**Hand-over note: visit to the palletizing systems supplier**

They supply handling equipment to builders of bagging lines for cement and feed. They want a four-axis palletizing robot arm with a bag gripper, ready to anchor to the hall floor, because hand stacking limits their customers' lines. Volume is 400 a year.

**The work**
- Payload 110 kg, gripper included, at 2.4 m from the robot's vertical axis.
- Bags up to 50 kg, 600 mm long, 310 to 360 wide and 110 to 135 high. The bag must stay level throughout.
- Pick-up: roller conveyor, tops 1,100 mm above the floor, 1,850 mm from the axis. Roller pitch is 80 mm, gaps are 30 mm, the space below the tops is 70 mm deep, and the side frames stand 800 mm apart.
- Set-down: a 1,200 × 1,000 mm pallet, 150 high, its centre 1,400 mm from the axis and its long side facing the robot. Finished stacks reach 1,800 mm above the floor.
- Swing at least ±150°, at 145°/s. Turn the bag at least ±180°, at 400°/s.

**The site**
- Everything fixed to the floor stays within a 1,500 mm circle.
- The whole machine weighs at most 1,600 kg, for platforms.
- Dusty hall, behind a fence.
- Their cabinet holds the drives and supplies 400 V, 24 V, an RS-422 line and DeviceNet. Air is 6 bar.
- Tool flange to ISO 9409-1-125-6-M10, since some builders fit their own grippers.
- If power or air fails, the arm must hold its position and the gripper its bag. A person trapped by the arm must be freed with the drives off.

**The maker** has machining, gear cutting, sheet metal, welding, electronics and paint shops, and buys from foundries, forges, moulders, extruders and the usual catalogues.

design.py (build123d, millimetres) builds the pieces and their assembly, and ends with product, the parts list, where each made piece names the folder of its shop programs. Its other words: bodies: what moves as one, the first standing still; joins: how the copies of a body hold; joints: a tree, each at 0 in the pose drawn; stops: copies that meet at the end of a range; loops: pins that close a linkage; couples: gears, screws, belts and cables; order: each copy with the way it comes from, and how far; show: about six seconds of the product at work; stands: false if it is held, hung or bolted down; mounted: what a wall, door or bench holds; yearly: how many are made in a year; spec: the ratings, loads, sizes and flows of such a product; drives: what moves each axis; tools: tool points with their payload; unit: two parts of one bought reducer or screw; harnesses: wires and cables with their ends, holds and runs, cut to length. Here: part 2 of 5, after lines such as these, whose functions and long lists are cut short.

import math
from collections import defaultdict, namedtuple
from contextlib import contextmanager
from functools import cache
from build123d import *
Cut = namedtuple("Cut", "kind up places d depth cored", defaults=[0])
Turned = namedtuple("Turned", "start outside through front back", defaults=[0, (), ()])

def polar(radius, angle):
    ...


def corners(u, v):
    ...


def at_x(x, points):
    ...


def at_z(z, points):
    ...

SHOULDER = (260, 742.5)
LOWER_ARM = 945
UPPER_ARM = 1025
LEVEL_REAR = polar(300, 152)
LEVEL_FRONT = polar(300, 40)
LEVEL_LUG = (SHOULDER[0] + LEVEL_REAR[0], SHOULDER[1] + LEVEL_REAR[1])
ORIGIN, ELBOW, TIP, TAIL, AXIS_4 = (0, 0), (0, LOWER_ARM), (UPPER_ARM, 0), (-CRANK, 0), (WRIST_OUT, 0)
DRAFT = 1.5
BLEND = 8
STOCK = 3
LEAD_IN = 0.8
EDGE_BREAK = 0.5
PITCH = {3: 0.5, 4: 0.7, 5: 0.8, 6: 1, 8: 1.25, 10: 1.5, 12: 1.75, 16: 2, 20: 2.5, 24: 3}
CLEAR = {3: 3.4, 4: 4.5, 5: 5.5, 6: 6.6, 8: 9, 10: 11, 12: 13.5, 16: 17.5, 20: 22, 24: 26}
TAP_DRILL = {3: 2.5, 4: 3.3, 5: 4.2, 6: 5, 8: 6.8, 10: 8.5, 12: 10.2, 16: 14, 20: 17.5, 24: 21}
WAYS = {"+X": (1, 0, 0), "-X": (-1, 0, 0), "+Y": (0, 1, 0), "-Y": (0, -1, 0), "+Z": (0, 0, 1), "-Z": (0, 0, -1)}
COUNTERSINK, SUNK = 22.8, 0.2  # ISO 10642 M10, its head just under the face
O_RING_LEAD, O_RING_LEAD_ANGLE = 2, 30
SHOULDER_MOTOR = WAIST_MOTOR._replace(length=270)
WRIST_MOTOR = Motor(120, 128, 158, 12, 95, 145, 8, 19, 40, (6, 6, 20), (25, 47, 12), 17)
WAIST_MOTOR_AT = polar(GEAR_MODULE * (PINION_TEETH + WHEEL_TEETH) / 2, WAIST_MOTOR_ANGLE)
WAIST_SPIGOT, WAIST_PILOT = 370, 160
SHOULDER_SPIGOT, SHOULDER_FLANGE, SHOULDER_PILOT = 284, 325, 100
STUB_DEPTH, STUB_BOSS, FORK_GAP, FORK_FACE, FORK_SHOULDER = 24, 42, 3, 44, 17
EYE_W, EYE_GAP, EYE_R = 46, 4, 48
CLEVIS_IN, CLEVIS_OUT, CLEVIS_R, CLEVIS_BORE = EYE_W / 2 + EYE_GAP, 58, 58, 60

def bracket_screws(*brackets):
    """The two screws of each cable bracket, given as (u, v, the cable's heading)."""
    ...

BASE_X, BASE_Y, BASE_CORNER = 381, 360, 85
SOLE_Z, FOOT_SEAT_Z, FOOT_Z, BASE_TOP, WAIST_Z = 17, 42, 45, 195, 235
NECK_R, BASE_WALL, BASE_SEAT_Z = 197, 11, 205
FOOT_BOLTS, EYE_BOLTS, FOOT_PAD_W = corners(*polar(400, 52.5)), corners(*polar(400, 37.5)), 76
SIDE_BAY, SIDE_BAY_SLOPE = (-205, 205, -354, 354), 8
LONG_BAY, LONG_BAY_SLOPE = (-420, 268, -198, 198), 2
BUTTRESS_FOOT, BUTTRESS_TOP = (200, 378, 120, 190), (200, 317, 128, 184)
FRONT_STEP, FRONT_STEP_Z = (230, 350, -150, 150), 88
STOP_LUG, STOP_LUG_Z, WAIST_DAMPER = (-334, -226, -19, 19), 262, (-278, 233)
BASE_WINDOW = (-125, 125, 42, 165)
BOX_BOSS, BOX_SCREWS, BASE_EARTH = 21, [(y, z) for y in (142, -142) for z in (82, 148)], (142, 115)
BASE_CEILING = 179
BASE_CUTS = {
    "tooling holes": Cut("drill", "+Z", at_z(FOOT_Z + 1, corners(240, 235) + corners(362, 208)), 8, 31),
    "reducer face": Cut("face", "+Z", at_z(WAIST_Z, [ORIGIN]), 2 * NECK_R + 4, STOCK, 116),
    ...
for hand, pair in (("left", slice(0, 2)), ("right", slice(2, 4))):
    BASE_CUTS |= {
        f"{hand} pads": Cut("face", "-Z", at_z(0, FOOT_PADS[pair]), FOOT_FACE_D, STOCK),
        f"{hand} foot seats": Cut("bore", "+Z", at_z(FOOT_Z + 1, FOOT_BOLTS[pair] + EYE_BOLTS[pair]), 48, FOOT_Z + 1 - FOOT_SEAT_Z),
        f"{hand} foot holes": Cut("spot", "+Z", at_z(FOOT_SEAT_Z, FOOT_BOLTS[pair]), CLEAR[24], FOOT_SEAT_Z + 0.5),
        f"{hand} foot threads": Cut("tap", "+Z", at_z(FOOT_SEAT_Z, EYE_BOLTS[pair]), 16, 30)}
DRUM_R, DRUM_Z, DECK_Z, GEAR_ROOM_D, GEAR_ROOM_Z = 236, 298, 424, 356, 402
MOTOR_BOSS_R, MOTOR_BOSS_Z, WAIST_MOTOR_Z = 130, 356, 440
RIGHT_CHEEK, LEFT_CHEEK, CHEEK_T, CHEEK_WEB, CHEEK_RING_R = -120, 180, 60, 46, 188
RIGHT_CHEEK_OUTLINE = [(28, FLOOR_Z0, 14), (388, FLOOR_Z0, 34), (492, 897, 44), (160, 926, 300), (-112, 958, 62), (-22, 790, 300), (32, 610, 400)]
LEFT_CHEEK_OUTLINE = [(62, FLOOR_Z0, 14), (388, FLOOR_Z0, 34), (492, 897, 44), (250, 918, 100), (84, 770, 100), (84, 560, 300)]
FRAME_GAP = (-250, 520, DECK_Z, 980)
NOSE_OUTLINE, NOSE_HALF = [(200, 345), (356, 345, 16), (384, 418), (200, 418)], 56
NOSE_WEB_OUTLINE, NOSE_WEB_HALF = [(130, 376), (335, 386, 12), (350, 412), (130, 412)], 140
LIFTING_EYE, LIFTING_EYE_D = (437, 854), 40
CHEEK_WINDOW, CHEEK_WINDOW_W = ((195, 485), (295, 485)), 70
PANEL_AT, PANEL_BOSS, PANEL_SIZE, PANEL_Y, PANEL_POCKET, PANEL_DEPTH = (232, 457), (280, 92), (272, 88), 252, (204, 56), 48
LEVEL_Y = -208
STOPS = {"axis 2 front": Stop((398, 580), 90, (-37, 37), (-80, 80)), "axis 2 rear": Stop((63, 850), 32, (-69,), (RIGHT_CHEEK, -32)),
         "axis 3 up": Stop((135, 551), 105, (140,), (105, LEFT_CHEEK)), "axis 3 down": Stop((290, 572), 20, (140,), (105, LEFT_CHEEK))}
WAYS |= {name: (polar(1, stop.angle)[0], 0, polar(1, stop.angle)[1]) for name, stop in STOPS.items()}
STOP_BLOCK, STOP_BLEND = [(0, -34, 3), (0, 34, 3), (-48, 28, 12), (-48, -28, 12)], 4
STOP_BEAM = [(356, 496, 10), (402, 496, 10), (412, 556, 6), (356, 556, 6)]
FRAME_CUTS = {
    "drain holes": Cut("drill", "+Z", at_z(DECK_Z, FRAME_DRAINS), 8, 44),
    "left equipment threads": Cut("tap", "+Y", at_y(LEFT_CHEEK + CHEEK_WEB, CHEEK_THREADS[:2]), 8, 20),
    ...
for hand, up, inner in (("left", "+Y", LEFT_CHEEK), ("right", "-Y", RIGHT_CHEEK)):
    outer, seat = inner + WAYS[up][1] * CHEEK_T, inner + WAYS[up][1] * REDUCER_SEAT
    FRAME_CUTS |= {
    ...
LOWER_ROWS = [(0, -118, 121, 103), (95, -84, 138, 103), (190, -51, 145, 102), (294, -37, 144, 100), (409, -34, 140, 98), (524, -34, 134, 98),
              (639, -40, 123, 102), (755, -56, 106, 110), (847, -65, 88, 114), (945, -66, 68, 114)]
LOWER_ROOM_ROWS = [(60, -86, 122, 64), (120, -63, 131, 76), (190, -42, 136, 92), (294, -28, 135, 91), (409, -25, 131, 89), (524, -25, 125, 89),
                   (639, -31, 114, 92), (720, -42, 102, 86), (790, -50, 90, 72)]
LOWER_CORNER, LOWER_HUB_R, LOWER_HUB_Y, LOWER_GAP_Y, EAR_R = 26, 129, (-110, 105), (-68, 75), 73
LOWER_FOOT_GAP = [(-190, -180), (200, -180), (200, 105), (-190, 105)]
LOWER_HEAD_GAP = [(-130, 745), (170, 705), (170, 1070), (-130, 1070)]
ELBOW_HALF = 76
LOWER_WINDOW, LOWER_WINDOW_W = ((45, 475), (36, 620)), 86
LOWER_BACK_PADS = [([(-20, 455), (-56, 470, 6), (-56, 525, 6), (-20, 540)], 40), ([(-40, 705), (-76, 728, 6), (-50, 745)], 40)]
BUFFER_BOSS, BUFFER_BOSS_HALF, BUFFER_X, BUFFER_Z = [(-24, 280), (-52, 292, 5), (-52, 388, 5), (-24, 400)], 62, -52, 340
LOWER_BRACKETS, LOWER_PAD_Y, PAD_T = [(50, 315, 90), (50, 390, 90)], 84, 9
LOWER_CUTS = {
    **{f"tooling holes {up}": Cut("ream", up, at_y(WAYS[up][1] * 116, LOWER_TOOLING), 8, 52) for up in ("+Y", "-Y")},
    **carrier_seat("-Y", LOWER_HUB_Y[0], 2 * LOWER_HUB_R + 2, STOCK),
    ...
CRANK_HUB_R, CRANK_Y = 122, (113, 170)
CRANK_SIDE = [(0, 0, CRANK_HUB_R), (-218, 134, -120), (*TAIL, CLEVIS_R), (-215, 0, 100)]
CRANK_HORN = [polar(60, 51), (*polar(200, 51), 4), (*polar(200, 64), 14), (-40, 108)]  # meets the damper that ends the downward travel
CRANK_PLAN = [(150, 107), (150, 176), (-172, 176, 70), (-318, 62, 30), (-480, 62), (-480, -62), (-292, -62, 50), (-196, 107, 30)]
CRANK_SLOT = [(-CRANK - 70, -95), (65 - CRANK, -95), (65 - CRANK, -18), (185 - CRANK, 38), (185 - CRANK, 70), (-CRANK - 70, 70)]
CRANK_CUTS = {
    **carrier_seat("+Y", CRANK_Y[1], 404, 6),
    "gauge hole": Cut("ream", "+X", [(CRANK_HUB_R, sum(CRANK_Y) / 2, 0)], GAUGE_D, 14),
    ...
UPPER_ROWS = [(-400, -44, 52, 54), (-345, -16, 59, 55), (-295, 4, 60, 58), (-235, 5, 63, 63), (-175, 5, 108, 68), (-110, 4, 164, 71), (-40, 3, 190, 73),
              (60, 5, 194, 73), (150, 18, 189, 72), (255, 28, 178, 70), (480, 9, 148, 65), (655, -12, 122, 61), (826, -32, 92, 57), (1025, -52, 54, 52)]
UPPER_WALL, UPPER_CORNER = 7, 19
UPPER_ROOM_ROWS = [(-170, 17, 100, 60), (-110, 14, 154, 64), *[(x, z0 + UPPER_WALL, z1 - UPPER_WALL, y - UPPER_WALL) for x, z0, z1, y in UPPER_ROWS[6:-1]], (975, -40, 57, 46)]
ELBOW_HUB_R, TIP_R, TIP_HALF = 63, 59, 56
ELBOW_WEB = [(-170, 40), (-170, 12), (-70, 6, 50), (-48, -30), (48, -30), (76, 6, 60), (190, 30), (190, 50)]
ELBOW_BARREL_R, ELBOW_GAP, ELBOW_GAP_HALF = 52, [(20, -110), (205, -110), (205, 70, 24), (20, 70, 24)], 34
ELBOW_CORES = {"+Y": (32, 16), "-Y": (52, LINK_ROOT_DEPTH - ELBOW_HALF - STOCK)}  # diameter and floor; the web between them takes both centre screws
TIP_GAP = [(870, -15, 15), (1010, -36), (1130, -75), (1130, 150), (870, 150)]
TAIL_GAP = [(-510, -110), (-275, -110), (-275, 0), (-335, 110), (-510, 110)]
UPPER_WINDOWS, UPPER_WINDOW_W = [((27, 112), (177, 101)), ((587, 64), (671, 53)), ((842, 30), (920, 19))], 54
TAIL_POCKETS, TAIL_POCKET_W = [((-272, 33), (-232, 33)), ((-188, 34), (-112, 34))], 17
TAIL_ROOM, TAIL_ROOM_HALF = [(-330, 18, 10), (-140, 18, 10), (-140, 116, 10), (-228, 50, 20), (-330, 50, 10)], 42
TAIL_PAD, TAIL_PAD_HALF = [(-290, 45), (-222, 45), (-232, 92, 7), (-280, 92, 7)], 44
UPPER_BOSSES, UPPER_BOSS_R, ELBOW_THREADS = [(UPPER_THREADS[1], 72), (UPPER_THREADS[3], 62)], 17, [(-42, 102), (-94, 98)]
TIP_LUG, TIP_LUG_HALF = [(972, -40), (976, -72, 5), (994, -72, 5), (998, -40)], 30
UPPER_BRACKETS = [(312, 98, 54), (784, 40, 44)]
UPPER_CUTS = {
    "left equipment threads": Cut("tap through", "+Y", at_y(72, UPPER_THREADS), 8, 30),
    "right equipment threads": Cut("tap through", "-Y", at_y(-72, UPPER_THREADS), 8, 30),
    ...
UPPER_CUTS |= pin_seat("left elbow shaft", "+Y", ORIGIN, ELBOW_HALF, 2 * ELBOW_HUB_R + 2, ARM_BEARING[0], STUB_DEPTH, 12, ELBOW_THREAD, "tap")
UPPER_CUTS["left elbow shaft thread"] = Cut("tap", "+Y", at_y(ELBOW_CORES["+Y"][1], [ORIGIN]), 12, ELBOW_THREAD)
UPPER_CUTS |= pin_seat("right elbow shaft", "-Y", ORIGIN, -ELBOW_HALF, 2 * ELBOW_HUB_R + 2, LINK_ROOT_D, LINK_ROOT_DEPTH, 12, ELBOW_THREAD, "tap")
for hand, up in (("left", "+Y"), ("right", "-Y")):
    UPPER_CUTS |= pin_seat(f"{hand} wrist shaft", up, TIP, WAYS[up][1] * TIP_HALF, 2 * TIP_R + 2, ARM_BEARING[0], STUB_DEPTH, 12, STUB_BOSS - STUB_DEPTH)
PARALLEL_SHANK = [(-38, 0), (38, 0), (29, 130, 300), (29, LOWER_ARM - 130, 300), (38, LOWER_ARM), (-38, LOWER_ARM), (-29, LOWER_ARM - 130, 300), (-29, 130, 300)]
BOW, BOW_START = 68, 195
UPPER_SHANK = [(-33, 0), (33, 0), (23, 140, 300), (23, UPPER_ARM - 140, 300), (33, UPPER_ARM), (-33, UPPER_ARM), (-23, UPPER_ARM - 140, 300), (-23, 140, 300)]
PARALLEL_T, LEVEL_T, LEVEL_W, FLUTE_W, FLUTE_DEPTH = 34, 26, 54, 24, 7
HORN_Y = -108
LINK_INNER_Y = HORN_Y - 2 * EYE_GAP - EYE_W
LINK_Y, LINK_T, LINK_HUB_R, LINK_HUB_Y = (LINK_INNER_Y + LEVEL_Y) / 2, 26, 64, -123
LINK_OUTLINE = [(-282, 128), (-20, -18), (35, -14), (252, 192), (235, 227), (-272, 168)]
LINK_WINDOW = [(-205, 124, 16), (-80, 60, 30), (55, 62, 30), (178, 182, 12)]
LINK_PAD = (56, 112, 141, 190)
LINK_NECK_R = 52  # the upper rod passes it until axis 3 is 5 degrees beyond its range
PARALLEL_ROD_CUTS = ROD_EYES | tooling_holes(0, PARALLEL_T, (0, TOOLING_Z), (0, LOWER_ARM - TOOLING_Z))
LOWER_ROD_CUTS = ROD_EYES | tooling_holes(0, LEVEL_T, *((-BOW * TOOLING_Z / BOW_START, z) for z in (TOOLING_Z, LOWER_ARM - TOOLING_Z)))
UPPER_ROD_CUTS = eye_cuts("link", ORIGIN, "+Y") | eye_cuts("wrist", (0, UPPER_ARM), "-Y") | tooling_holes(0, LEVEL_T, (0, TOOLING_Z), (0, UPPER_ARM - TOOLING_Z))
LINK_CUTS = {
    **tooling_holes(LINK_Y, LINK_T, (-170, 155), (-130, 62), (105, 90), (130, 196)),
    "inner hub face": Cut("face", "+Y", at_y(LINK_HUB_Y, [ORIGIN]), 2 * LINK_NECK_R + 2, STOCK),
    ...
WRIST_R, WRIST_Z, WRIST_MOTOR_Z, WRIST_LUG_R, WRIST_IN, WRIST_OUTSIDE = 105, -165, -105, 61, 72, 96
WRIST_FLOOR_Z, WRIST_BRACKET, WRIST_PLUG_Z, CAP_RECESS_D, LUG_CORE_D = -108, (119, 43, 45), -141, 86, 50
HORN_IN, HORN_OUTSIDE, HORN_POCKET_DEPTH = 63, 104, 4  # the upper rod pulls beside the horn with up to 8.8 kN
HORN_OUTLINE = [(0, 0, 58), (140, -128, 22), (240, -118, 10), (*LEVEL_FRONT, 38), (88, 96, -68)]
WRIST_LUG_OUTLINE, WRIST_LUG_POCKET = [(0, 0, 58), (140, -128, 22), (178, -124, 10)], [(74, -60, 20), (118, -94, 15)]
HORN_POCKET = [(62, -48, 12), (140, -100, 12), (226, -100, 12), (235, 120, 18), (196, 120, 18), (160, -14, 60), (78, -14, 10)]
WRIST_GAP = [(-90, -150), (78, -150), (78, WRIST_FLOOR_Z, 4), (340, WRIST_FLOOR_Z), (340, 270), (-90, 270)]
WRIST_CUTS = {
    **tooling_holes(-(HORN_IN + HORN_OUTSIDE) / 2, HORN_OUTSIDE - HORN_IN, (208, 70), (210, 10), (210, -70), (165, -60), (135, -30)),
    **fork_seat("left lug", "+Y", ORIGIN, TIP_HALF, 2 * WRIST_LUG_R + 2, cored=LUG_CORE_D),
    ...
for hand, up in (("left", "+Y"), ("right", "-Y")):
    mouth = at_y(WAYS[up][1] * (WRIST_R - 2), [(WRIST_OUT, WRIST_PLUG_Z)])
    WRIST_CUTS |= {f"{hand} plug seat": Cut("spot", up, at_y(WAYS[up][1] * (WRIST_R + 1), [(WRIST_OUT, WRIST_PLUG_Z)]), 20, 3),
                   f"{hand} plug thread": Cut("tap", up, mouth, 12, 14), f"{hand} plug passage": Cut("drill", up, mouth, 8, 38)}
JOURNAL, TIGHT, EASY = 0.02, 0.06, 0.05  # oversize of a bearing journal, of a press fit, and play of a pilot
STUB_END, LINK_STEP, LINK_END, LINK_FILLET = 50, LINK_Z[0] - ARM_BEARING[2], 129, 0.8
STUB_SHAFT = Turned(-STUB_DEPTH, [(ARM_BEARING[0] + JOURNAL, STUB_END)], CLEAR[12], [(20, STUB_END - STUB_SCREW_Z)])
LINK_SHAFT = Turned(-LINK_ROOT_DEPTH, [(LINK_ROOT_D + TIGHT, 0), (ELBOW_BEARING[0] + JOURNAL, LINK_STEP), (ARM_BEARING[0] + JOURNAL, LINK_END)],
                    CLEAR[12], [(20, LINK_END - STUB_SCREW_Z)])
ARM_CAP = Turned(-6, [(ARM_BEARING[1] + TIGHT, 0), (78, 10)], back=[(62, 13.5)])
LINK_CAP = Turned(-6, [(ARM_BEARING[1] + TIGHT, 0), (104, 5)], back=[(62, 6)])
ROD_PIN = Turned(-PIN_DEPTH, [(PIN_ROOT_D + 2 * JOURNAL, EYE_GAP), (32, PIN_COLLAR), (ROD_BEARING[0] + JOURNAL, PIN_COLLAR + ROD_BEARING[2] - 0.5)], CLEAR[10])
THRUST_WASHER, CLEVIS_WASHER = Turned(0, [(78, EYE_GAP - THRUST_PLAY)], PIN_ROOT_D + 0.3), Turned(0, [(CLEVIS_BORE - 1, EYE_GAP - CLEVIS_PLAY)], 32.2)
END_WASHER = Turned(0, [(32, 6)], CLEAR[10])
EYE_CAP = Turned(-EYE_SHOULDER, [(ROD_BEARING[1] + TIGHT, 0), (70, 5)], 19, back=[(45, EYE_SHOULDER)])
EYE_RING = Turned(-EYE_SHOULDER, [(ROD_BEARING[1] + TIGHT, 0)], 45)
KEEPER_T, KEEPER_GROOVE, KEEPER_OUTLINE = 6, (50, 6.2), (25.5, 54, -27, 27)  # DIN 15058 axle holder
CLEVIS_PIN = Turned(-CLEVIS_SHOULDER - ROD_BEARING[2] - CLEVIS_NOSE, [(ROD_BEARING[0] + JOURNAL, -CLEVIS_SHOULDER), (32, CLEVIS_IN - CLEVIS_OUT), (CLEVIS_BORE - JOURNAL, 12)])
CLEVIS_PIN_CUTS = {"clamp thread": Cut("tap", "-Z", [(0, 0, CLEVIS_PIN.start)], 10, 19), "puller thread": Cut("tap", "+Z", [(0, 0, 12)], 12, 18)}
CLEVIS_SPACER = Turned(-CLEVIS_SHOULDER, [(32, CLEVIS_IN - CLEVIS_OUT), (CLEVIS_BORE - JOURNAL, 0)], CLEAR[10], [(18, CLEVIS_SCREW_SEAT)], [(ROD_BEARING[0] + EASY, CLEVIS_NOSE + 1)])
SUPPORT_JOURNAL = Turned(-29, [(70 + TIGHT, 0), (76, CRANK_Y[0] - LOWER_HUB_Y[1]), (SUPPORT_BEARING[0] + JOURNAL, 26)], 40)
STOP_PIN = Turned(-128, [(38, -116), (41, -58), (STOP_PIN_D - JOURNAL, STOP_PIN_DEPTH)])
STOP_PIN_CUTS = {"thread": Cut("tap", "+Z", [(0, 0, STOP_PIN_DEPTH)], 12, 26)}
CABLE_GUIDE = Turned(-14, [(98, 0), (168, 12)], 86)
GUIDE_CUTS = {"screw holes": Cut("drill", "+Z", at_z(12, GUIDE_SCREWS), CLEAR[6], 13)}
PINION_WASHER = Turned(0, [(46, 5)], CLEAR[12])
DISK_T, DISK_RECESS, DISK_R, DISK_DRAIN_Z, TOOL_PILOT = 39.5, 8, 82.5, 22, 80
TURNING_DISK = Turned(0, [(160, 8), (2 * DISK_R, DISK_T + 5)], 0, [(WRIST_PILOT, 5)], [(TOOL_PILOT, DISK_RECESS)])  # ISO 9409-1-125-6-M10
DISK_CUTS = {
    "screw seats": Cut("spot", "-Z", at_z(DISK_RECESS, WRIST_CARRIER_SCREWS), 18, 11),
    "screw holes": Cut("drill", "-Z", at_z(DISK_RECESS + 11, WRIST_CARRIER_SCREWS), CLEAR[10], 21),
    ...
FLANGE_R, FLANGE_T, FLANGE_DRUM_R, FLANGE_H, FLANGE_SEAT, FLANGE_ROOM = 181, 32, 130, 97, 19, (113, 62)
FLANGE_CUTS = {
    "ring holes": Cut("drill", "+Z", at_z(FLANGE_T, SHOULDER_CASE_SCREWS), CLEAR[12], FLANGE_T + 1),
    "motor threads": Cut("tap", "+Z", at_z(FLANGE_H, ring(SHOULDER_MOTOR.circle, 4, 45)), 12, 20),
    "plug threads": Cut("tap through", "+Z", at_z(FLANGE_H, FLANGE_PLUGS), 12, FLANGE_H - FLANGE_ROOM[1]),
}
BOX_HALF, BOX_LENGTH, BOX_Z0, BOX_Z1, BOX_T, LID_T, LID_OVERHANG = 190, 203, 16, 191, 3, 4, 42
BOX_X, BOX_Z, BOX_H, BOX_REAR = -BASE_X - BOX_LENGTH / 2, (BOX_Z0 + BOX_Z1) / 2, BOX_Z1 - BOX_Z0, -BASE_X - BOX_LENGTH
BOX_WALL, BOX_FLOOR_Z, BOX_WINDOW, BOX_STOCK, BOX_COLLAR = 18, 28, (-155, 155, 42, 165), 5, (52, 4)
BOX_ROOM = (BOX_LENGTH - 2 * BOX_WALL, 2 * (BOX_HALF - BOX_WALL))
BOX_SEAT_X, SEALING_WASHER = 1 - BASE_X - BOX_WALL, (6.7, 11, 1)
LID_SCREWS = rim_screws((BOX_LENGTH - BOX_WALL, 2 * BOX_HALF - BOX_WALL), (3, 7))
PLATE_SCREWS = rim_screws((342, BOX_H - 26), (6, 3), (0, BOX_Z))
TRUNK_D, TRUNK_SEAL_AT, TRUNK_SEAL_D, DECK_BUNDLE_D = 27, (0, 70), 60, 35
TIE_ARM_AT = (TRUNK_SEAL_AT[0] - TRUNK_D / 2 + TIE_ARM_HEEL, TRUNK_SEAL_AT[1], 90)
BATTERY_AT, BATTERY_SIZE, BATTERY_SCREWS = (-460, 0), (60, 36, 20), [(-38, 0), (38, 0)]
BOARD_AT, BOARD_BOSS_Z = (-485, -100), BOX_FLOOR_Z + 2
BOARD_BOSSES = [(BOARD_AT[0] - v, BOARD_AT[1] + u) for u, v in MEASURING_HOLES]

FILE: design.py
BOX_CUTS = {
    "rim": Cut("pad", "+Z", [(BOX_X, 0, BOX_Z1)], (BOX_LENGTH + 2 * BOX_STOCK + 2, 2 * (BOX_HALF + BOX_COLLAR[1]) + 2), STOCK),
    "pillar seats": Cut("spot", "+Z", at_z(BOARD_BOSS_Z + 3, BOARD_BOSSES), 18, 3),
    "lid threads": Cut("tap", "+Z", [(BOX_X + x, y, BOX_Z1) for x, y in LID_SCREWS], 6, 14),
    "pillar threads": Cut("tap", "+Z", at_z(BOARD_BOSS_Z, BOARD_BOSSES), 3, 7),
    "battery threads": Cut("tap", "+Z", [(BATTERY_AT[0] + x, BATTERY_AT[1] + y, BOX_FLOOR_Z) for x, y in BATTERY_SCREWS], 4, 7.2),
    "front face": Cut("pad", "+X", [(-BASE_X, 0, BOX_Z)], (2 * (BOX_HALF + BOX_COLLAR[1]) + 2, BOX_H + 2), BOX_STOCK),
    "seal seat": Cut("seat", "+X", [(-BASE_X, *TRUNK_SEAL_AT)], TRUNK_SEAL_D, BOX_WALL + 1),
    "base screw holes": Cut("drill", "+X", BASE_CUTS["box threads"].places, CLEAR[6], BOX_WALL + 1),
    "tie arm threads": Cut("tap", "+X", at_x(-BASE_X, bracket_screws(TIE_ARM_AT)), 5, 11),
    "washer seats": Cut("spot", "-X", at_x(BOX_SEAT_X - 2, [*BOX_SCREWS, BASE_EARTH]), 18, 2),
    "rear face": Cut("pad", "-X", [(BOX_REAR, 0, BOX_Z)], (2 * BOX_HALF + 2, BOX_H + 2), BOX_STOCK),
    "plate threads": Cut("tap", "-X", at_x(BOX_REAR, PLATE_SCREWS), 6, 11),
}

# ---------------------------------------------------------------- claw: z = 0 at the tool flange, x along the bag
BRIDGE_HALF, BRIDGE_L, BRIDGE_H, BRIDGE_T, BRIDGE_BEND, BRIDGE_SCREWS_Y = 140, 220, 92, 8, 10, (-80, 0, 80)
CLAW_BRACKETS = [(98, 76, 215), (-108, 74, 180)]
# The adapter stays on the robot; the claw comes off it as one unit, by six screws that a straight driver reaches through the open jaws.
ADAPTER_SIZE, ADAPTER_T, ADAPTER_DOWELS, BRIDGE_HOLE = (250, BRIDGE_L), 12, [(108, 0), (-108, 0)], 146
CLAW_SCREWS, DRIVER_HOLE = [*corners(108, 42), (0, 88), (0, -88)], 22
CENTRING_RING = Turned(-ADAPTER_T, [(TOOL_PILOT - 4 + TIGHT, 0), (TOOL_PILOT - JOURNAL, 6)], 62)
RAIL_W, RAIL_H, RAIL_L, RAIL_Z = 40, 80, 524, -95  # 40 x 80 profile with 8 mm slots
RAIL_X, SLOT_Z, PLATE_Z = BRIDGE_HALF + RAIL_W / 2, RAIL_Z + RAIL_W / 2, RAIL_Z - RAIL_H / 2
SLOT_SHAPE = [(4.1, 0), (4.1, 4.3), (10, 4.3), (10, 7), (4.5, 12.5)]
PLATE_T, CROSS_PLATE, CROSS_SCREWS_Y, PRESSER_BEAM = 10, (-186, 186, 40, 262), (140, 251), (360, 60)
JAW_Y, PILLOW_H, PILLOW_PITCH, PILLOW_GRUB_Z, JAW_OPENING = 200, 36.5, 56, 14.3, 60  # pillow block UCPA205
JAW_Z = PLATE_Z - PLATE_T - PILLOW_H
CYLINDER_X, DRIVE_LEVER, DRIVE_LEVER_T, CYLINDER_REAR_Y, STROKE, CYLINDER_PIN = 55, 100, 15, -170, 100, (12, 32)
ROD_END_Y, CYLINDER_Z = JAW_Y + STROKE / 2, JAW_Z + polar(DRIVE_LEVER, JAW_OPENING / 2)[0]
PIVOT_BUSH_D, CLIP_GROOVE = 14, (10, 32.2, 33.45)  # DIN 6799 clip 10
CYLINDER_PORTS, LUG_SCREWS_Y = (42, 218), (-15, 15)
# The end screw clamps the lever's hub and the pillow block's inner ring against the shaft's shoulder; the key bears 56 MPa at the cylinder's full force.
LEVER_X, LEVER_HUB_R, LEVER_T, LEVER_BORE, LEVER_KEY, KEY_DEPTH, LEVER_FOOT_W = 201, 24, 12, 25, (8, 7, 36), 4, 52
INSERT_SPAN = (-14.3, 19.8)
LEVER_HUB_W, JAW_SHOULDER = 2 * (LEVER_X - RAIL_X - INSERT_SPAN[1]), RAIL_X + INSERT_SPAN[0]
JAW_END = LEVER_X + LEVER_HUB_W / 2 - 1
JAW_SHAFT = Turned(-JAW_END, [(LEVER_BORE - JOURNAL, -JAW_SHOULDER), (40, JAW_SHOULDER), (LEVER_BORE - JOURNAL, JAW_END)])
JAW_SHAFT_CUTS = {f"{up} end thread": Cut("tap", up, [(0, 0, WAYS[up][2] * JAW_END)], 10, 20) for up in ("+Z", "-Z")}
JAW_SHAFT_CUTS["keyways"] = Cut("slot", "+X", [(LEVER_BORE / 2, 0, end * LEVER_X) for end in (1, -1)], (LEVER_KEY[2], LEVER_KEY[0]), KEY_DEPTH)
BAR_AT, BAR_W, BAR_L, TINES, TINE_PITCH, LEVER_SCREWS_X = (60, -128), 30, 700, 9, 80, (-16, 16)
TINE_D, TINE_DROP, TINE_REACH, TINE_BEND, TINE_TOP, TINE_THREAD = 12, 150, 220, 25, 36, 24
TINE_NUT, TINE_CHAMFER = (TINE_D, 18, 10.8), 2
# A tine hangs on its nut. The dog point of a set screw enters its shank and aims it, and the screw's shoulder clamps it
TINE_SCREW, TINE_DOG, TINE_SCREW_Z = (8, 12), (5.5, 4), 5
TINE_CUTS = {"dog hole": Cut("drill", "+Y", [(0, TINE_D / 2, TINE_SCREW_Z)], TINE_DOG[0] + 0.1, TINE_DOG[1] + 0.5)}
TINES_X = [TINE_PITCH * (k - (TINES - 1) / 2) for k in range(TINES)]
FOOT_FACE = BAR_AT[0] + BAR_W / 2
LEVER_OUTLINE = [(-4, 22), (-12, -18), (77, -66, 30), (77, -140), (88, -140), (103, -95, 40), (101, -29, 45)]
LEVER_CUTS = {
    "outer hub face": Cut("face", "+Z", [(0, 0, LEVER_HUB_W / 2)], 2 * LEVER_HUB_R + 10, 2),
    "bore": Cut("seat", "+Z", [(0, 0, LEVER_HUB_W / 2)], LEVER_BORE, LEVER_HUB_W + 2.5),
    "inner hub face": Cut("face", "-Z", [(0, 0, -LEVER_HUB_W / 2)], 2 * LEVER_HUB_R + 10, 2),
    "foot face": Cut("pad", "-X", [(FOOT_FACE, BAR_AT[1], 0)], (36, LEVER_FOOT_W + 2), 2),
    "foot holes": Cut("drill", "-X", [(FOOT_FACE, BAR_AT[1], z) for z in LEVER_SCREWS_X], CLEAR[8], 17),
    "screw seats": Cut("spot", "+X", [(FOOT_FACE + 17, BAR_AT[1], z) for z in LEVER_SCREWS_X], 16, 3),
}
SIDE_T, SIDE_BEND, SIDE_WEB_Y, SIDE_Y, SIDE_KNEE_Z, SIDE_SLOPE = 6, 9, 138, 231, -205, 55
SIDE_PROFILE = [(100, -148), (SIDE_WEB_Y, -148), (SIDE_WEB_Y, SIDE_KNEE_Z), (SIDE_Y, SIDE_KNEE_Z - (SIDE_Y - SIDE_WEB_Y) / math.tan(math.radians(SIDE_SLOPE))), (SIDE_Y, -440)]
SIDE_TAB, SIDE_SHOULDER_Z, SIDE_SCREWS = 280, -292, [(x, 113) for x in range(-125, 126, 50)]
SIDE_SETTINGS = (0, 20, 40, 60)  # rows of threads set the side plates 456 to 336 apart, in steps of 40
SCALLOP_R, SIDE_SLOT, SIDE_SLOT_Z = 32, (36, 14), -345
PRESSER_BODY, PRESSER_SCREWS, PRESSER_STROKE, PRESSER_PLATE, PRESSER_FACE = (93, 42, 112.5), corners(36, 14), 75, (400, 140), -128.5
VALVE_SIZE, VALVE_SCREWS_Y = (60, 120, 70), (-50, 50)
VALVES_Y = {"far": -26, "presser": 0, "near": 26}
VALVE_PORTS = {f"{side} {move}": (x, VALVES_Y[side]) for side in ("near", "far") for move, x in (("shut", 22), ("open", 42))} | {"supply": (22, 0), "bus": (42, 0)}
VALVE_INPUTS, VALVE_INPUTS_Z = {"near shut": (32, 42), "near open": (50, 42), "far shut": (32, -42), "far open": (50, -42), "presser up": (68, -42)}, 9
TIE_MOUNT, TIE_MOUNT_Y = (16, 12, 8), {"near": -165, "far": 165}
BAND_W, BAND_Y = 10, (4, 4.8, 6.5)  # a switch's band: where its slit, its ear and the head of its screw begin
JAW_SWITCHES = {"shut": (90 + STROKE, 50), "open": (90, 25)}  # along the barrel, and round it
SWITCH_SIZE, SWITCH_R, PRESSER_SWITCH_AT, AIR_THREAD, CHECK_SEAT, CHECK_BODY = (7, 8, 24), 31, (-PRESSER_BODY[0] / 2 + 2, 14, -38), (13.16, 1.337), 27, (20, 34)  # G1/4


# ================================================================ sketches and features that many pieces share
def outline(points):
    """A closed outline through (u, v) corners; a third figure rounds that corner."""
    bends = []
    for before, (u, v, *radius), after in zip([points[-1], *points], points, [*points[1:], points[0]]):
        corner = Vector(u, v)
        back, ahead = (Vector(*before[:2]) - corner).normalized(), (Vector(*after[:2]) - corner).normalized()
        if radius and radius[0]:
            half = math.acos(back.dot(ahead)) / 2
            leg, rise = radius[0] / math.tan(half), radius[0] / math.sin(half) - radius[0]
            bends.append([corner + back * leg, corner + (back + ahead).normalized() * rise, corner + ahead * leg])
        else:
            bends.append([corner])
    return joined(bends)


def wrapped(circles):
    """The outline that runs anticlockwise round (u, v, radius) circles; a negative radius is a hollow."""
    normals = [math.atan2(b[1] - a[1], b[0] - a[0]) - math.acos((a[2] - b[2]) / math.dist(a[:2], b[:2])) for a, b in zip(circles, [*circles[1:], circles[0]])]
    bends = []
    for (u, v, radius), start, end in zip(circles, [normals[-1], *normals], normals):
        turn = (end - start) % math.tau if radius > 0 else -((start - end) % math.tau)
        bends.append([Vector(u + radius * math.cos(start + turn * f), v + radius * math.sin(start + turn * f)) for f in (0, 0.5, 1)])
    return joined(bends)


def joined(bends):
    with BuildSketch() as sketch:
        with BuildLine():
            for bend, following in zip(bends, [*bends[1:], bends[0]]):
                if len(bend) == 3:
                    ThreePointArc(*bend)
                if (following[0] - bend[-1]).length > 1e-6:
                    Line(bend[-1], following[0])
        make_face()
    return sketch.sketch


def panel(u0, u1, v0, v1, radius=0):
    return outline([(u0, v0, radius), (u1, v0, radius), (u1, v1, radius), (u0, v1, radius)])


def centred(size, radius=0, centre=ORIGIN):
    return panel(centre[0] - size[0] / 2, centre[0] + size[0] / 2, centre[1] - size[1] / 2, centre[1] + size[1] / 2, radius)


def disc(radius, centre=ORIGIN):
    with BuildSketch() as sketch:
        with Locations(centre):
            Circle(radius)
    return sketch.sketch


def oblong(ends, width):
    return wrapped([(*end, width / 2) for end in ends])


def drafted(sketch, z0, z1, edge=0, draft=DRAFT):
    """A plan outline drawn from z0 to z1 with foundry draft, its far edge rounded."""
    with BuildPart() as part:
        extrude(sketch, abs(z1 - z0), dir=(0, 0, 1), taper=draft)
        if edge:
            fillet(part.edges().group_by(Axis.Z)[-1], edge)
    return Pos(0, 0, z0) * (part.part if z1 > z0 else part.part.mirror(Plane.XY))


def slab(sketch, y0, y1, edge=0, parting=0, draft=DRAFT):
    """A side outline drawn from the parting to y0 on the right and to y1 on the left."""
    with BuildPart() as part:
        add([Plane.XZ * drafted(sketch, -parting, -y, edge, draft) for y in (y0, y1) if y != parting])
    return part.part


def across(sketch, y0, y1):
    """A side outline drawn straight from y0 to y1."""
    return slab(sketch, y0, y1, parting=y0, draft=0)


def even(rows, step):
    """Rows at even steps, on curves that pass through the given ones and never overshoot them."""
    rates = [[(v - u) / (b[0] - a[0]) for u, v in zip(a, b)] for a, b in zip(rows, rows[1:])]
    slopes = [rates[0], *([2 * p * q / (p + q) if p * q > 0 else 0 for p, q in zip(a, b)] for a, b in zip(rates, rates[1:])), rates[-1]]
    count = round((rows[-1][0] - rows[0][0]) / step)
    for i in range(count + 1):
        along = rows[0][0] + (rows[-1][0] - rows[0][0]) * i / count
        k = max(j for j in range(len(rows) - 1) if rows[j][0] <= along)
        span = rows[k + 1][0] - rows[k][0]
        t = (along - rows[k][0]) / span
        yield [(1 + 2 * t) * (1 - t) ** 2 * a + t * (1 - t) ** 2 * span * p + t * t * (3 - 2 * t) * b + t * t * (t - 1) * span * q
               for a, b, p, q in zip(rows[k], rows[k + 1], slopes[k], slopes[k + 1])]


def beam(rows, corner, upright, step=90):
    """An arm's body, lofted through rounded sections that lean in from the parting at y = 0."""
    sections = []
    for along, low, high, half in even(rows, step):
        lean = half * math.tan(math.radians(2.5))
        plane = Plane.XY.offset(along) if upright else Plane((along, 0, 0), x_dir=(0, 0, 1), z_dir=(1, 0, 0))
        section = outline([(low, 0), (low + lean, -half, corner), (high - lean, -half, corner), (high, 0), (high - lean, half, corner), (low + lean, half, corner)])
        sections.append(plane * section.face())
    with BuildPart() as part:
        loft(sections)
    return part.part


def spun(points):
    """The solid of a half section given as (radius, z) corners."""
    with BuildPart() as part:
        revolve(Plane.XZ * outline(points), Axis.Z)
    return part.part


def drill_point(d):
    return d / 2 / math.tan(math.radians(59))


def pilot(cut):
    """Diameter and depth of the drill that goes before a tap or a reamer."""
    if cut.kind == "ream":
        return cut.d - 0.3 if cut.d < 13 else round(cut.d) - 0.5, cut.depth + 0.6
    return TAP_DRILL[cut.d], cut.depth + (3 if cut.kind == "tap" else 4) * PITCH[cut.d]


def thread_depth(cut):
    return cut.depth + (2 * PITCH[cut.d] if cut.kind == "tap through" else 0)


def cutter(cut):
    """What one feature takes away, with its mouth at the origin."""
    if cut.kind == "pad":
        return drafted(centred(cut.d), 0, cut.depth + 1, draft=0)
    if cut.kind == "slot":
        return drafted(oblong([(0, side * (cut.d[0] - cut.d[1]) / 2) for side in (1, -1)], cut.d[1]), 0, -cut.depth, draft=0)
    r, depth = cut.d / 2, cut.depth
    if cut.kind == "face":
        return spun([(0, 0), (r, 0), (r, depth + 1), (0, depth + 1)])
    if cut.kind == "seat":
        return spun([(0, 0), (0, -depth), (r, -depth), (r, -LEAD_IN), (r + LEAD_IN, 0)])
    if cut.kind == "lead-in":
        slope = math.tan(math.radians(O_RING_LEAD_ANGLE))
        return spun([(0, 0), (0, -depth - 1), (r - slope, -depth - 1), (r + depth * slope, 0)])
    if cut.kind == "groove":
        return spun([(cut.cored / 2, 0), (cut.cored / 2, -depth), (r, -depth), (r, 0)])
    if cut.kind == "countersunk":
        return spun([(0, 0), (0, -depth), (r, -depth), (r, r - COUNTERSINK / 2), (COUNTERSINK / 2, 0)])
    if cut.kind in ("bore", "spot", "drill"):
        return spun([(0, 0), (0, -depth - drill_point(cut.d) * (cut.kind == "drill")), (r, -depth), (r, 0)])
    (d, deep), depth = pilot(cut), thread_depth(cut)
    return spun([(0, 0), (0, -deep - drill_point(d)), (d / 2, -deep), (d / 2, -depth), (r, -depth), (r, 0)])


def facing(place, up):
    """The place with its z along up."""
    return Plane(place, x_dir=(0, 1, 0) if up in ("+X", "-X", *STOPS) else (1, 0, 0), z_dir=WAYS[up]).location


def machine(cuts):
    """Takes a table of machined features out of the part that is being built."""
    for faces in (True, False):
        tools = [facing(place, cut.up) * cutter(cut) for cut in cuts.values() if (cut.kind == "face") == faces for place in cut.places]
        if tools:
            add(tools, mode=Mode.SUBTRACT)


# ================================================================ castings: the outer form, the cores, then the machining
@cache
def base_form():
    with BuildPart() as form:
        x, y, c = BASE_X, BASE_Y, BASE_CORNER
        sole = [(x, c - y, 30), (x, y - c, 30), (x - c, y, 30), (c - x, y, 30), (-x, y - c, 30), (-x, c - y, 30), (c - x, -y, 30), (x - c, -y, 30)]
        add(drafted(outline(sole), SOLE_Z, FOOT_Z, 6, 3))
        add([drafted(oblong(ends, FOOT_PAD_W), SOLE_Z, -STOCK, 0, 3) for ends in zip(FOOT_BOLTS, EYE_BOLTS)])
        add(drafted(panel(*SIDE_BAY, 50), SOLE_Z, BASE_TOP, 22, SIDE_BAY_SLOPE))
        fillet(form.edges(Select.NEW), BLEND)
        add(drafted(panel(*LONG_BAY, 30), SOLE_Z, BASE_TOP - 2, 14, LONG_BAY_SLOPE))
        fillet(form.edges(Select.NEW), BLEND)
        add(drafted(panel(*FRONT_STEP, 20), SOLE_Z, FRONT_STEP_Z, 10, 4))
        fillet(form.edges(Select.NEW), BLEND)
        with BuildPart(mode=Mode.PRIVATE) as buttress:
            loft([Pos(0, 0, FOOT_Z - 8) * panel(*BUTTRESS_FOOT, 20).face(), Pos(0, 0, BASE_TOP - 5) * panel(*BUTTRESS_TOP, 20).face()])
            fillet(buttress.edges().group_by(Axis.Z)[-1], 12)
        add([buttress.part, buttress.part.mirror(Plane.XZ)])
        fillet(form.edges(Select.NEW), BLEND)
        add(drafted(disc(NECK_R + 1), BASE_TOP - 20, WAIST_Z + STOCK))
        add(drafted(panel(*STOP_LUG, 12), BASE_TOP - 6, STOP_LUG_Z + STOCK, draft=0))
        fillet(form.edges(Select.NEW), BLEND)
    return form.part


@cache
def base_core():
    """The hollow underside with its ribs, the cable way up the middle and the window to the connector box."""
    with BuildPart() as core:
        side = panel(*(v - math.copysign(BASE_WALL, v) for v in SIDE_BAY), 40)
        long = panel(BASE_WALL + 4 - BASE_X, *(v - math.copysign(BASE_WALL, v) for v in LONG_BAY[1:]), 12)
        add(drafted(side, SOLE_Z, BASE_TOP - 14, 12, SIDE_BAY_SLOPE))
        add(drafted(long, SOLE_Z, BASE_CEILING, 5, LONG_BAY_SLOPE))
        add(drafted(disc(NECK_R - 36), BASE_TOP - 30, BASE_SEAT_Z - 2, 8, 3))
        add(drafted(disc(60), BASE_TOP, WAIST_Z + 50))
        add([across(panel(-5, 5, 70, BASE_TOP), s * 175, s * BASE_Y) for s in (1, -1)], mode=Mode.SUBTRACT)
        add(across(panel(-BASE_X, BOX_BOSS - BASE_X, SOLE_Z, BASE_TOP), -BASE_Y, BASE_Y), mode=Mode.SUBTRACT)
        add([drafted(bay, SOLE_Z, -45, 0, 3) for bay in (side, long)])
        extrude(Plane.YZ.offset(-BASE_X - 10) * panel(*BASE_WINDOW, 25), 50)
        add(drafted(panel(-BASE_X - 80, 0, -220, 220), SOLE_Z, BASE_TOP + 1) & across(panel(-BASE_X - 90, -BASE_X, 0, BASE_TOP - 2), -230, 230))
    return core.part


def make_base():
    with BuildPart() as part:
        add(base_form())
        add(base_core(), mode=Mode.SUBTRACT)
        machine(BASE_CUTS)
    return part.part


def motor_boss():
    with BuildPart() as boss:
        add(Pos(*WAIST_MOTOR_AT) * spun([(0, MOTOR_BOSS_Z), (MOTOR_BOSS_R, MOTOR_BOSS_Z, 10), (MOTOR_BOSS_R, WAIST_MOTOR_Z + STOCK), (0, WAIST_MOTOR_Z + STOCK)]))
        extrude(Pos(0, 0, DECK_Z) * disc(92), 30, mode=Mode.SUBTRACT)
    return boss.part


def stop_lugs():
    """The beam between the cheeks, and the lugs that back the dampers."""
    with BuildPart() as lugs:
        add(across(outline(STOP_BEAM), RIGHT_CHEEK, LEFT_CHEEK))
        add([across(Pos(*stop.seat) * Rot(0, 0, stop.angle) * outline(STOP_BLOCK), *stop.lug) for stop in STOPS.values()])
    return lugs.part


@cache
def frame_form():
    right, left = RIGHT_CHEEK - CHEEK_WEB, LEFT_CHEEK + CHEEK_WEB
    with BuildPart() as form:
        add(slab(outline(RIGHT_CHEEK_OUTLINE), right, 0, 8))
        add(slab(outline(LEFT_CHEEK_OUTLINE), 0, left, 7))
        add(slab(disc(CHEEK_RING_R + 5, SHOULDER), RIGHT_CHEEK - CHEEK_T - STOCK, LEFT_CHEEK + CHEEK_T + STOCK))
        add(slab(disc(EYE_R + 6, LEVEL_LUG), LEVEL_Y - STOCK, 0))
        fillet(form.edges(Select.NEW), BLEND)
        add(slab(centred(PANEL_BOSS, 16, PANEL_AT), left - 10, PANEL_Y + STOCK, parting=left - 10))
        fillet(form.edges(Select.NEW), BLEND)
        add(spun([(0, DRUM_Z - STOCK), (DRUM_R, DRUM_Z - STOCK), (DRUM_R, 348, 6), (DRUM_R - 14, 362, 6), (DRUM_R - 14, DECK_Z, 14), (0, DECK_Z)]))
        fillet(form.edges(Select.NEW), BLEND)
        add(motor_boss())
        fillet(form.edges(Select.NEW), BLEND)
        add(slab(outline(NOSE_OUTLINE), -NOSE_HALF, NOSE_HALF, 10))
        fillet(form.edges(Select.NEW), BLEND / 2)
        add(slab(outline(NOSE_WEB_OUTLINE), -NOSE_WEB_HALF, NOSE_WEB_HALF, 6))
        fillet(form.edges(Select.NEW), BLEND / 2)
        add(stop_lugs())
        add(slab(centred(PANEL_POCKET, 12, PANEL_AT), PANEL_Y - PANEL_DEPTH, PANEL_Y + STOCK, 4, PANEL_Y + STOCK, 2), mode=Mode.SUBTRACT)
    return form.part


@cache
def frame_core():
    """The room between the cheeks, their bores, the right one's window, and the gear room in the drum."""
    with BuildPart() as core:
        add(across(panel(*FRAME_GAP), RIGHT_CHEEK, LEFT_CHEEK))
        add(stop_lugs(), mode=Mode.SUBTRACT)
        fillet([edge for cheek in core.faces().filter_by(Axis.Y) for root in cheek.inner_wires() for edge in root.edges()], STOP_BLEND)
        add(motor_boss(), mode=Mode.SUBTRACT)
        add(slab(disc(143, SHOULDER), RIGHT_CHEEK - 110, LEFT_CHEEK + 110))
        add(slab(disc(LIFTING_EYE_D / 2 + 4, LIFTING_EYE), RIGHT_CHEEK - 80, LEFT_CHEEK + 80))
        add(slab(oblong(CHEEK_WINDOW, CHEEK_WINDOW_W), RIGHT_CHEEK - 90, RIGHT_CHEEK + 1, parting=RIGHT_CHEEK + 1))
        mouth, room = WAIST_SPIGOT / 2 - 4, GEAR_ROOM_D / 2
        add(spun([(0, DRUM_Z - 60), (mouth, DRUM_Z - 60), (mouth, DRUM_Z + 50), (room, GEAR_ROOM_Z, 6), (61, GEAR_ROOM_Z), (61, DECK_Z - 6), (67, DECK_Z), (67, DECK_Z + 30), (0, DECK_Z + 30)]))
        add(Pos(*WAIST_MOTOR_AT) * spun([(0, 352), (14, 352), (30, 369), (96, 369, 8), (96, 414, 8), (61, 414), (61, WAIST_MOTOR_Z + 30), (0, WAIST_MOTOR_Z + 30)]))
        add(slab(disc(26, LEVEL_LUG), LEVEL_Y + EYE_W, RIGHT_CHEEK, 8, RIGHT_CHEEK))
    return core.part


def make_frame():
    with BuildPart() as part:
        add(frame_form())
        add(frame_core(), mode=Mode.SUBTRACT)
        machine(FRAME_CUTS)
    return part.part


@cache
def lower_arm_form():
    ear = ELBOW_HALF + FORK_FACE + STOCK
    with BuildPart() as form:
        add(beam(LOWER_ROWS, LOWER_CORNER, True))
        add(slab(disc(LOWER_HUB_R), LOWER_HUB_Y[0] - STOCK, LOWER_HUB_Y[1] + STOCK, 4))
        add(slab(disc(EAR_R, ELBOW), -ear, ear, 7))
        add([across(outline(BUFFER_BOSS), -BUFFER_BOSS_HALF, BUFFER_BOSS_HALF), *(slab(outline(pad), -half, half) for pad, half in LOWER_BACK_PADS)])
    return form.part

@cache
def lower_arm_core():
    with BuildPart() as core:
        add(beam(LOWER_ROOM_ROWS, LOWER_CORNER - 9, True))
        add([across(centred((76, 44), 8, (x, z)), LOWER_PAD_Y, 100) for x, z, _ in LOWER_BRACKETS], mode=Mode.SUBTRACT)
        add(slab(outline(LOWER_FOOT_GAP), *LOWER_GAP_Y, 20))
        add(slab(outline(LOWER_HEAD_GAP), -ELBOW_HALF - FORK_GAP, ELBOW_HALF + FORK_GAP, 14))
        add(slab(oblong(LOWER_WINDOW, LOWER_WINDOW_W), -140, 140))
        add(slab(disc(44), 0, 140))
    return core.part


def make_lower_arm():
    with BuildPart() as part:
        add(lower_arm_form())
        add(lower_arm_core(), mode=Mode.SUBTRACT)
        machine(LOWER_CUTS)
    return part.part


@cache
def crank_form():
    with BuildPart() as form:
        add([drafted(outline(CRANK_PLAN), 0, z) for z in (190, -CRANK_HUB_R - 5)])
        add(across(wrapped(CRANK_SIDE), -80, 190) + across(outline(CRANK_HORN), -80, 190), mode=Mode.INTERSECT)
    return form.part


def crank_core():
    return across(outline(CRANK_SLOT), -CLEVIS_IN, CLEVIS_IN)


def make_crank():
    with BuildPart() as part:
        add(crank_form())
        add(crank_core(), mode=Mode.SUBTRACT)
        machine(CRANK_CUTS)
    return part.part


@cache
def upper_arm_form():
    with BuildPart() as form:
        add(beam(UPPER_ROWS, UPPER_CORNER, False, 55))
        for radius, centre, half in ((ELBOW_HUB_R, ORIGIN, ELBOW_HALF), (TIP_R, TIP, TIP_HALF), (CLEVIS_R + 2, TAIL, CLEVIS_OUT)):
            add(slab(disc(radius, centre), -half - STOCK, half + STOCK, 5))
        add(slab(outline(ELBOW_WEB), -62, 62, 6))
        add(slab(outline(TAIL_PAD), -TAIL_PAD_HALF, TAIL_PAD_HALF, 4))
        add(slab(outline(TIP_LUG), -TIP_LUG_HALF, TIP_LUG_HALF, 3))
        add([slab(disc(UPPER_BOSS_R, centre), -half, half, 1) for centre, half in UPPER_BOSSES])
        add([slab(oblong(ends, TAIL_POCKET_W + 4), s * 52, s * 80, 3, s * 80, 5) for ends in TAIL_POCKETS for s in (1, -1)], mode=Mode.SUBTRACT)
    return form.part


@cache
def upper_arm_core():
    with BuildPart() as core:
        add(beam(UPPER_ROOM_ROWS, UPPER_CORNER - UPPER_WALL, False, 55))
        add([across(centred((44, 72), 8, (x, z)), y, 80) for x, z, y in UPPER_BRACKETS], mode=Mode.SUBTRACT)
        add(slab(outline(ELBOW_GAP), -ELBOW_GAP_HALF, ELBOW_GAP_HALF, 16))
        add(across(disc(ELBOW_BARREL_R), -ELBOW_HALF, ELBOW_HALF), mode=Mode.SUBTRACT)
        add([slab(disc(d / 2), floor, WAYS[up][1] * 110, 3, WAYS[up][1] * (ELBOW_HALF + STOCK)) for up, (d, floor) in ELBOW_CORES.items()])
        add(slab(outline(TIP_GAP), STUB_BOSS - TIP_HALF, TIP_HALF - STUB_BOSS, 8))
        add([slab(oblong(ends, UPPER_WINDOW_W), -110, 110) for ends in UPPER_WINDOWS])
        add(slab(outline(TAIL_ROOM), -TAIL_ROOM_HALF, TAIL_ROOM_HALF, 6))
        add(slab(outline(TAIL_GAP), -CLEVIS_IN, CLEVIS_IN, 6))
    return core.part


def make_upper_arm():
    with BuildPart() as part:
        add(upper_arm_form())
        add(upper_arm_core(), mode=Mode.SUBTRACT)
        machine(UPPER_CUTS)
    return part.part


def rod_form(shank, thickness, length, flute=None):
    with BuildPart() as form:
        add(slab(shank, -thickness / 2, thickness / 2, 6, draft=3))
        if flute:
            add([slab(flute, s * (thickness / 2 - FLUTE_DEPTH), s * thickness / 2, 3, s * thickness / 2, 15) for s in (1, -1)], mode=Mode.SUBTRACT)
        add([slab(disc(EYE_R, (0, z)), -EYE_W / 2 - STOCK, EYE_W / 2 + STOCK, 6) for z in (0, length)])
        fillet(form.edges(Select.NEW), BLEND)
    return form.part


def rod_core(length):
    with BuildPart() as core:
        add([slab(disc(22.5, (0, z)), -55, 55) for z in (0, length)])
    return core.part


def bowed(width, start, end_radius=0):
    """A strip along the lower levelling rod, which bows backward to pass over the shoulder reducer."""
    half, x = width / 2, -BOW * start / BOW_START
    side = [(x, start, end_radius), (-BOW, BOW_START, 160), (-BOW, LOWER_ARM - BOW_START, 160), (x, LOWER_ARM - start, end_radius)]
    return outline([(u + half, v, r) for u, v, r in side] + [(u - half, v, r) for u, v, r in side[::-1]])


def parallel_rod_form():
    return rod_form(outline(PARALLEL_SHANK), PARALLEL_T, LOWER_ARM)


def lower_rod_form():
    return rod_form(bowed(LEVEL_W, 0), LEVEL_T, LOWER_ARM, bowed(FLUTE_W, 70, 8))


def upper_rod_form():
    return rod_form(outline(UPPER_SHANK), LEVEL_T - 4, UPPER_ARM)


def make_parallel_rod():
    with BuildPart() as part:
        add(parallel_rod_form())
        add(rod_core(LOWER_ARM), mode=Mode.SUBTRACT)
        machine(PARALLEL_ROD_CUTS)
    return part.part


def make_lower_rod():
    with BuildPart() as part:
        add(lower_rod_form())
        add(rod_core(LOWER_ARM), mode=Mode.SUBTRACT)
        machine(LOWER_ROD_CUTS)
    return part.part


def make_upper_rod():
    with BuildPart() as part:
        add(upper_rod_form())
        add(rod_core(UPPER_ARM), mode=Mode.SUBTRACT)
        machine(UPPER_ROD_CUTS)
    return part.part


def link_form():
    with BuildPart() as form:
        add(slab(outline(LINK_OUTLINE), LINK_Y - LINK_T / 2, LINK_Y + LINK_T / 2, 6, LINK_Y, 3))
        add([slab(outline(LINK_WINDOW), LINK_Y, LINK_Y + s * LINK_T / 2, 0, LINK_Y + s * LINK_T / 2, 12) for s in (1, -1)], mode=Mode.SUBTRACT)
        add(slab(panel(*LINK_PAD, 6), LINK_Y - LINK_T / 2 + 3, LINK_Y + LINK_T / 2 - 3, 3, LINK_Y, 3))
        add(slab(disc(LINK_HUB_R), LEVEL_Y - STOCK, LINK_INNER_Y + STOCK, 5, LINK_Y))
        add(slab(disc(LINK_NECK_R + 1), LINK_Y, LINK_HUB_Y + STOCK, 2, LINK_Y))
        add([slab(disc(EYE_R - 1, centre), LEVEL_Y - STOCK, LINK_INNER_Y + STOCK, 6, LINK_Y) for centre in (LEVEL_REAR, LEVEL_FRONT)])
        fillet(form.edges(Select.NEW), BLEND)
    return form.part


def link_core():
    return slab(disc(27), LEVEL_Y - 35, LINK_HUB_Y + 35, parting=LINK_Y)


def make_link():
    with BuildPart() as part:
        add(link_form())
        add(link_core(), mode=Mode.SUBTRACT)
        machine(LINK_CUTS)
    return part.part


@cache
def wrist_housing_form():
    lug = TIP_HALF + FORK_FACE + STOCK
    with BuildPart() as form:
        add(slab(wrapped(HORN_OUTLINE), -HORN_OUTSIDE, 0, 6))
        add(slab(wrapped(WRIST_LUG_OUTLINE), 0, WRIST_OUTSIDE, 6))
        add(slab(outline(HORN_POCKET), -HORN_OUTSIDE, HORN_POCKET_DEPTH - HORN_OUTSIDE, BLEND, -HORN_OUTSIDE, 45), mode=Mode.SUBTRACT)
        add(slab(wrapped(WRIST_LUG_POCKET), WRIST_OUTSIDE - HORN_POCKET_DEPTH, WRIST_OUTSIDE, BLEND, WRIST_OUTSIDE, 45), mode=Mode.SUBTRACT)
        add(slab(disc(WRIST_LUG_R), HORN_Y - STOCK, lug, 6))
        add(slab(disc(EYE_R + 1, LEVEL_FRONT), HORN_Y - STOCK, 0, 6))
        fillet(form.edges(Select.NEW), BLEND)
        add(Pos(*AXIS_4) * spun([(0, WRIST_Z - STOCK), (WRIST_R, WRIST_Z - STOCK), (WRIST_R, -122, 8), (88, WRIST_MOTOR_Z + STOCK), (0, WRIST_MOTOR_Z + STOCK)]))
        fillet(form.edges(Select.NEW), BLEND)
    return form.part


@cache
def wrist_housing_core():
    with BuildPart() as core:
        add(across(outline(WRIST_GAP), -HORN_IN, WRIST_IN))
        add([across(disc(48), s * (TIP_HALF + FORK_GAP), s * WRIST_OUTSIDE) for s in (1, -1)], mode=Mode.SUBTRACT)
        add(slab(disc(LUG_CORE_D / 2 + 3), -140, 140))
        add(drafted(centred((WRIST_MOTOR.square,) * 2, 12, AXIS_4), WRIST_FLOOR_Z, WRIST_MOTOR_Z + STOCK), mode=Mode.SUBTRACT)
        add(Pos(*AXIS_4) * spun([(0, WRIST_Z - 50), (66, WRIST_Z - 50), (66, -134, 5), (43, -134), (43, -90), (0, -90)]))
    return core.part


def make_wrist_housing():
    with BuildPart() as part:
        add(wrist_housing_form())
        add(wrist_housing_core(), mode=Mode.SUBTRACT)
        machine(WRIST_CUTS)
    return part.part


def motor_flange_form():
    return spun([(0, -STOCK), (FLANGE_R + 1, -STOCK), (FLANGE_R, FLANGE_T + STOCK), (FLANGE_DRUM_R + 2, FLANGE_T + STOCK), (FLANGE_DRUM_R, FLANGE_H + STOCK, 8), (0, FLANGE_H + STOCK)])


def motor_flange_core():
    room, roof = FLANGE_ROOM
    seat, hole = SHOULDER_SPIGOT / 2 - STOCK, SHOULDER_MOTOR.spigot / 2 - STOCK
    return spun([(0, -40), (seat - 2, -40), (seat, -STOCK), (seat - 1, FLANGE_SEAT - STOCK, 3), (room + 2, FLANGE_SEAT - STOCK), (room, roof, 3), (hole, roof),
                 (hole - 3, FLANGE_H + 30), (0, FLANGE_H + 30)])


def make_motor_flange():
    seat, hole, outside = SHOULDER_SPIGOT / 2, SHOULDER_MOTOR.spigot / 2, FLANGE_R + 5
    with BuildPart() as part:
        add(motor_flange_form())
        add(motor_flange_core(), mode=Mode.SUBTRACT)
        add(spun([(0, -5), (outside, -5), (outside, 0), (seat + LEAD_IN, 0), (seat, LEAD_IN), (seat, FLANGE_SEAT), (hole, FLANGE_SEAT), (hole, FLANGE_H - LEAD_IN),
                  (hole + LEAD_IN, FLANGE_H), (FLANGE_DRUM_R + 3, FLANGE_H), (FLANGE_DRUM_R + 3, FLANGE_T, 0.8), (outside, FLANGE_T), (outside, FLANGE_H + 5), (0, FLANGE_H + 5)]), mode=Mode.SUBTRACT)
        machine(FLANGE_CUTS)
    return part.part


def connector_box_form():
    with BuildPart() as form:
        for rear, half in ((BOX_REAR - BOX_STOCK, BOX_HALF), (-BASE_X - BOX_COLLAR[0], BOX_HALF + BOX_COLLAR[1])):
            add(drafted(panel(rear, BOX_STOCK - BASE_X, -half, half, 4), BOX_Z1 + STOCK, BOX_Z0, draft=1))
    return form.part


def connector_box_core():
    with BuildPart() as core:
        add(drafted(centred(BOX_ROOM, 8, (BOX_X, 0)), BOX_Z1 + STOCK, BOX_FLOOR_Z, 5, 0))
        add(drafted(centred([size / 2 for size in BOX_ROOM], 8, (BOX_X, 0)), BOX_Z1 + STOCK, BOX_Z1 + 50))
        add([drafted(disc(7, boss), BOX_FLOOR_Z, BOARD_BOSS_Z + 2, draft=5) for boss in BOARD_BOSSES], mode=Mode.SUBTRACT)
        extrude(Plane.YZ.offset(BOX_REAR - 20) * panel(*BOX_WINDOW, 12), 45, dir=(1, 0, 0))
    return core.part


def make_connector_box():
    with BuildPart() as part:
        add(connector_box_form())
        add(connector_box_core(), mode=Mode.SUBTRACT)
        machine(BOX_CUTS)
    return part.part


# ================================================================ turned pieces
def half_section(shape):
    """The (radius, z) corners of a turned shape: up the outside, then down the bore. Outside corners are broken."""
    end, points, z = shape.outside[-1][1], [], shape.start
    for d, top in shape.outside:
        points, z = [*points, (d / 2, z), (d / 2, top)], top
    outside = list(points)
    floors = [*((d, end - depth) for d, depth in shape.front), (shape.through, shape.start + (shape.back[0][1] if shape.back else 0)), *((d, shape.start) for d, _ in shape.back)]
    for d, floor in floors:
        points, z = [*points, (d / 2, z), (d / 2, floor)], floor
    section = []
    for before, corner, after in zip([points[-1], *points], points, [*points[1:], points[0]]):
        back, ahead = Vector(before) - Vector(corner), Vector(after) - Vector(corner)
        broken = corner[0] and (corner in outside or corner[1] in (shape.start, end)) and ahead.cross(back).Z > 0 and min(back.length, ahead.length) > 2 * EDGE_BREAK
        section += [tuple(Vector(corner) + way.normalized() * EDGE_BREAK)[:2] for way in (back, ahead)] if broken else [corner]
    return section


def turned(shape, cuts=None):
    with BuildPart() as part:
        revolve(Plane.XZ * outline(half_section(shape)), Axis.Z)
        machine(cuts or {})
    return part.part


def make_stub_shaft():
    return turned(STUB_SHAFT)


def make_link_shaft():
    with BuildPart() as part:
        add(turned(LINK_SHAFT))
        steps = [part.edges().filter_by(GeomType.CIRCLE).filter_by_position(Axis.Z, z - 0.1, z + 0.1) for z in (0, LINK_STEP)]
        fillet([step.sort_by(SortBy.RADIUS)[0] for step in steps], LINK_FILLET)
    return part.part


def make_arm_cap():
    return turned(ARM_CAP)


def make_link_cap():
    return turned(LINK_CAP)


def make_rod_pin():
    return turned(ROD_PIN)


def make_end_washer():
    return turned(END_WASHER)


def make_pinion_washer():
    return turned(PINION_WASHER)


def make_eye_cap():
    return turned(EYE_CAP)


def make_eye_ring():
    return turned(EYE_RING)


def make_clevis_spacer():
    return turned(CLEVIS_SPACER)


def make_support_journal():
    return turned(SUPPORT_JOURNAL)


def make_stop_pin():
    return turned(STOP_PIN, STOP_PIN_CUTS)


def make_thrust_washer():
    return turned(THRUST_WASHER)


def make_clevis_washer():
    return turned(CLEVIS_WASHER)


def make_centring_ring():
    return turned(CENTRING_RING)


def make_cable_guide():
    return turned(CABLE_GUIDE, GUIDE_CUTS)


def make_turning_disk():
    return turned(TURNING_DISK, DISK_CUTS)


def make_clevis_pin():
    with BuildPart() as part:
        add(turned(CLEVIS_PIN, CLEVIS_PIN_CUTS))
        add(tube(KEEPER_GROOVE[0], CLEVIS_BORE + 2, 0, KEEPER_GROOVE[1]), mode=Mode.SUBTRACT)
    return part.part


def make_jaw_shaft():
    return turned(JAW_SHAFT, JAW_SHAFT_CUTS)


def tube(bore, outside, z0, z1):
    return spun([(bore / 2, z0), (outside / 2, z0), (outside / 2, z1), (bore / 2, z1)])
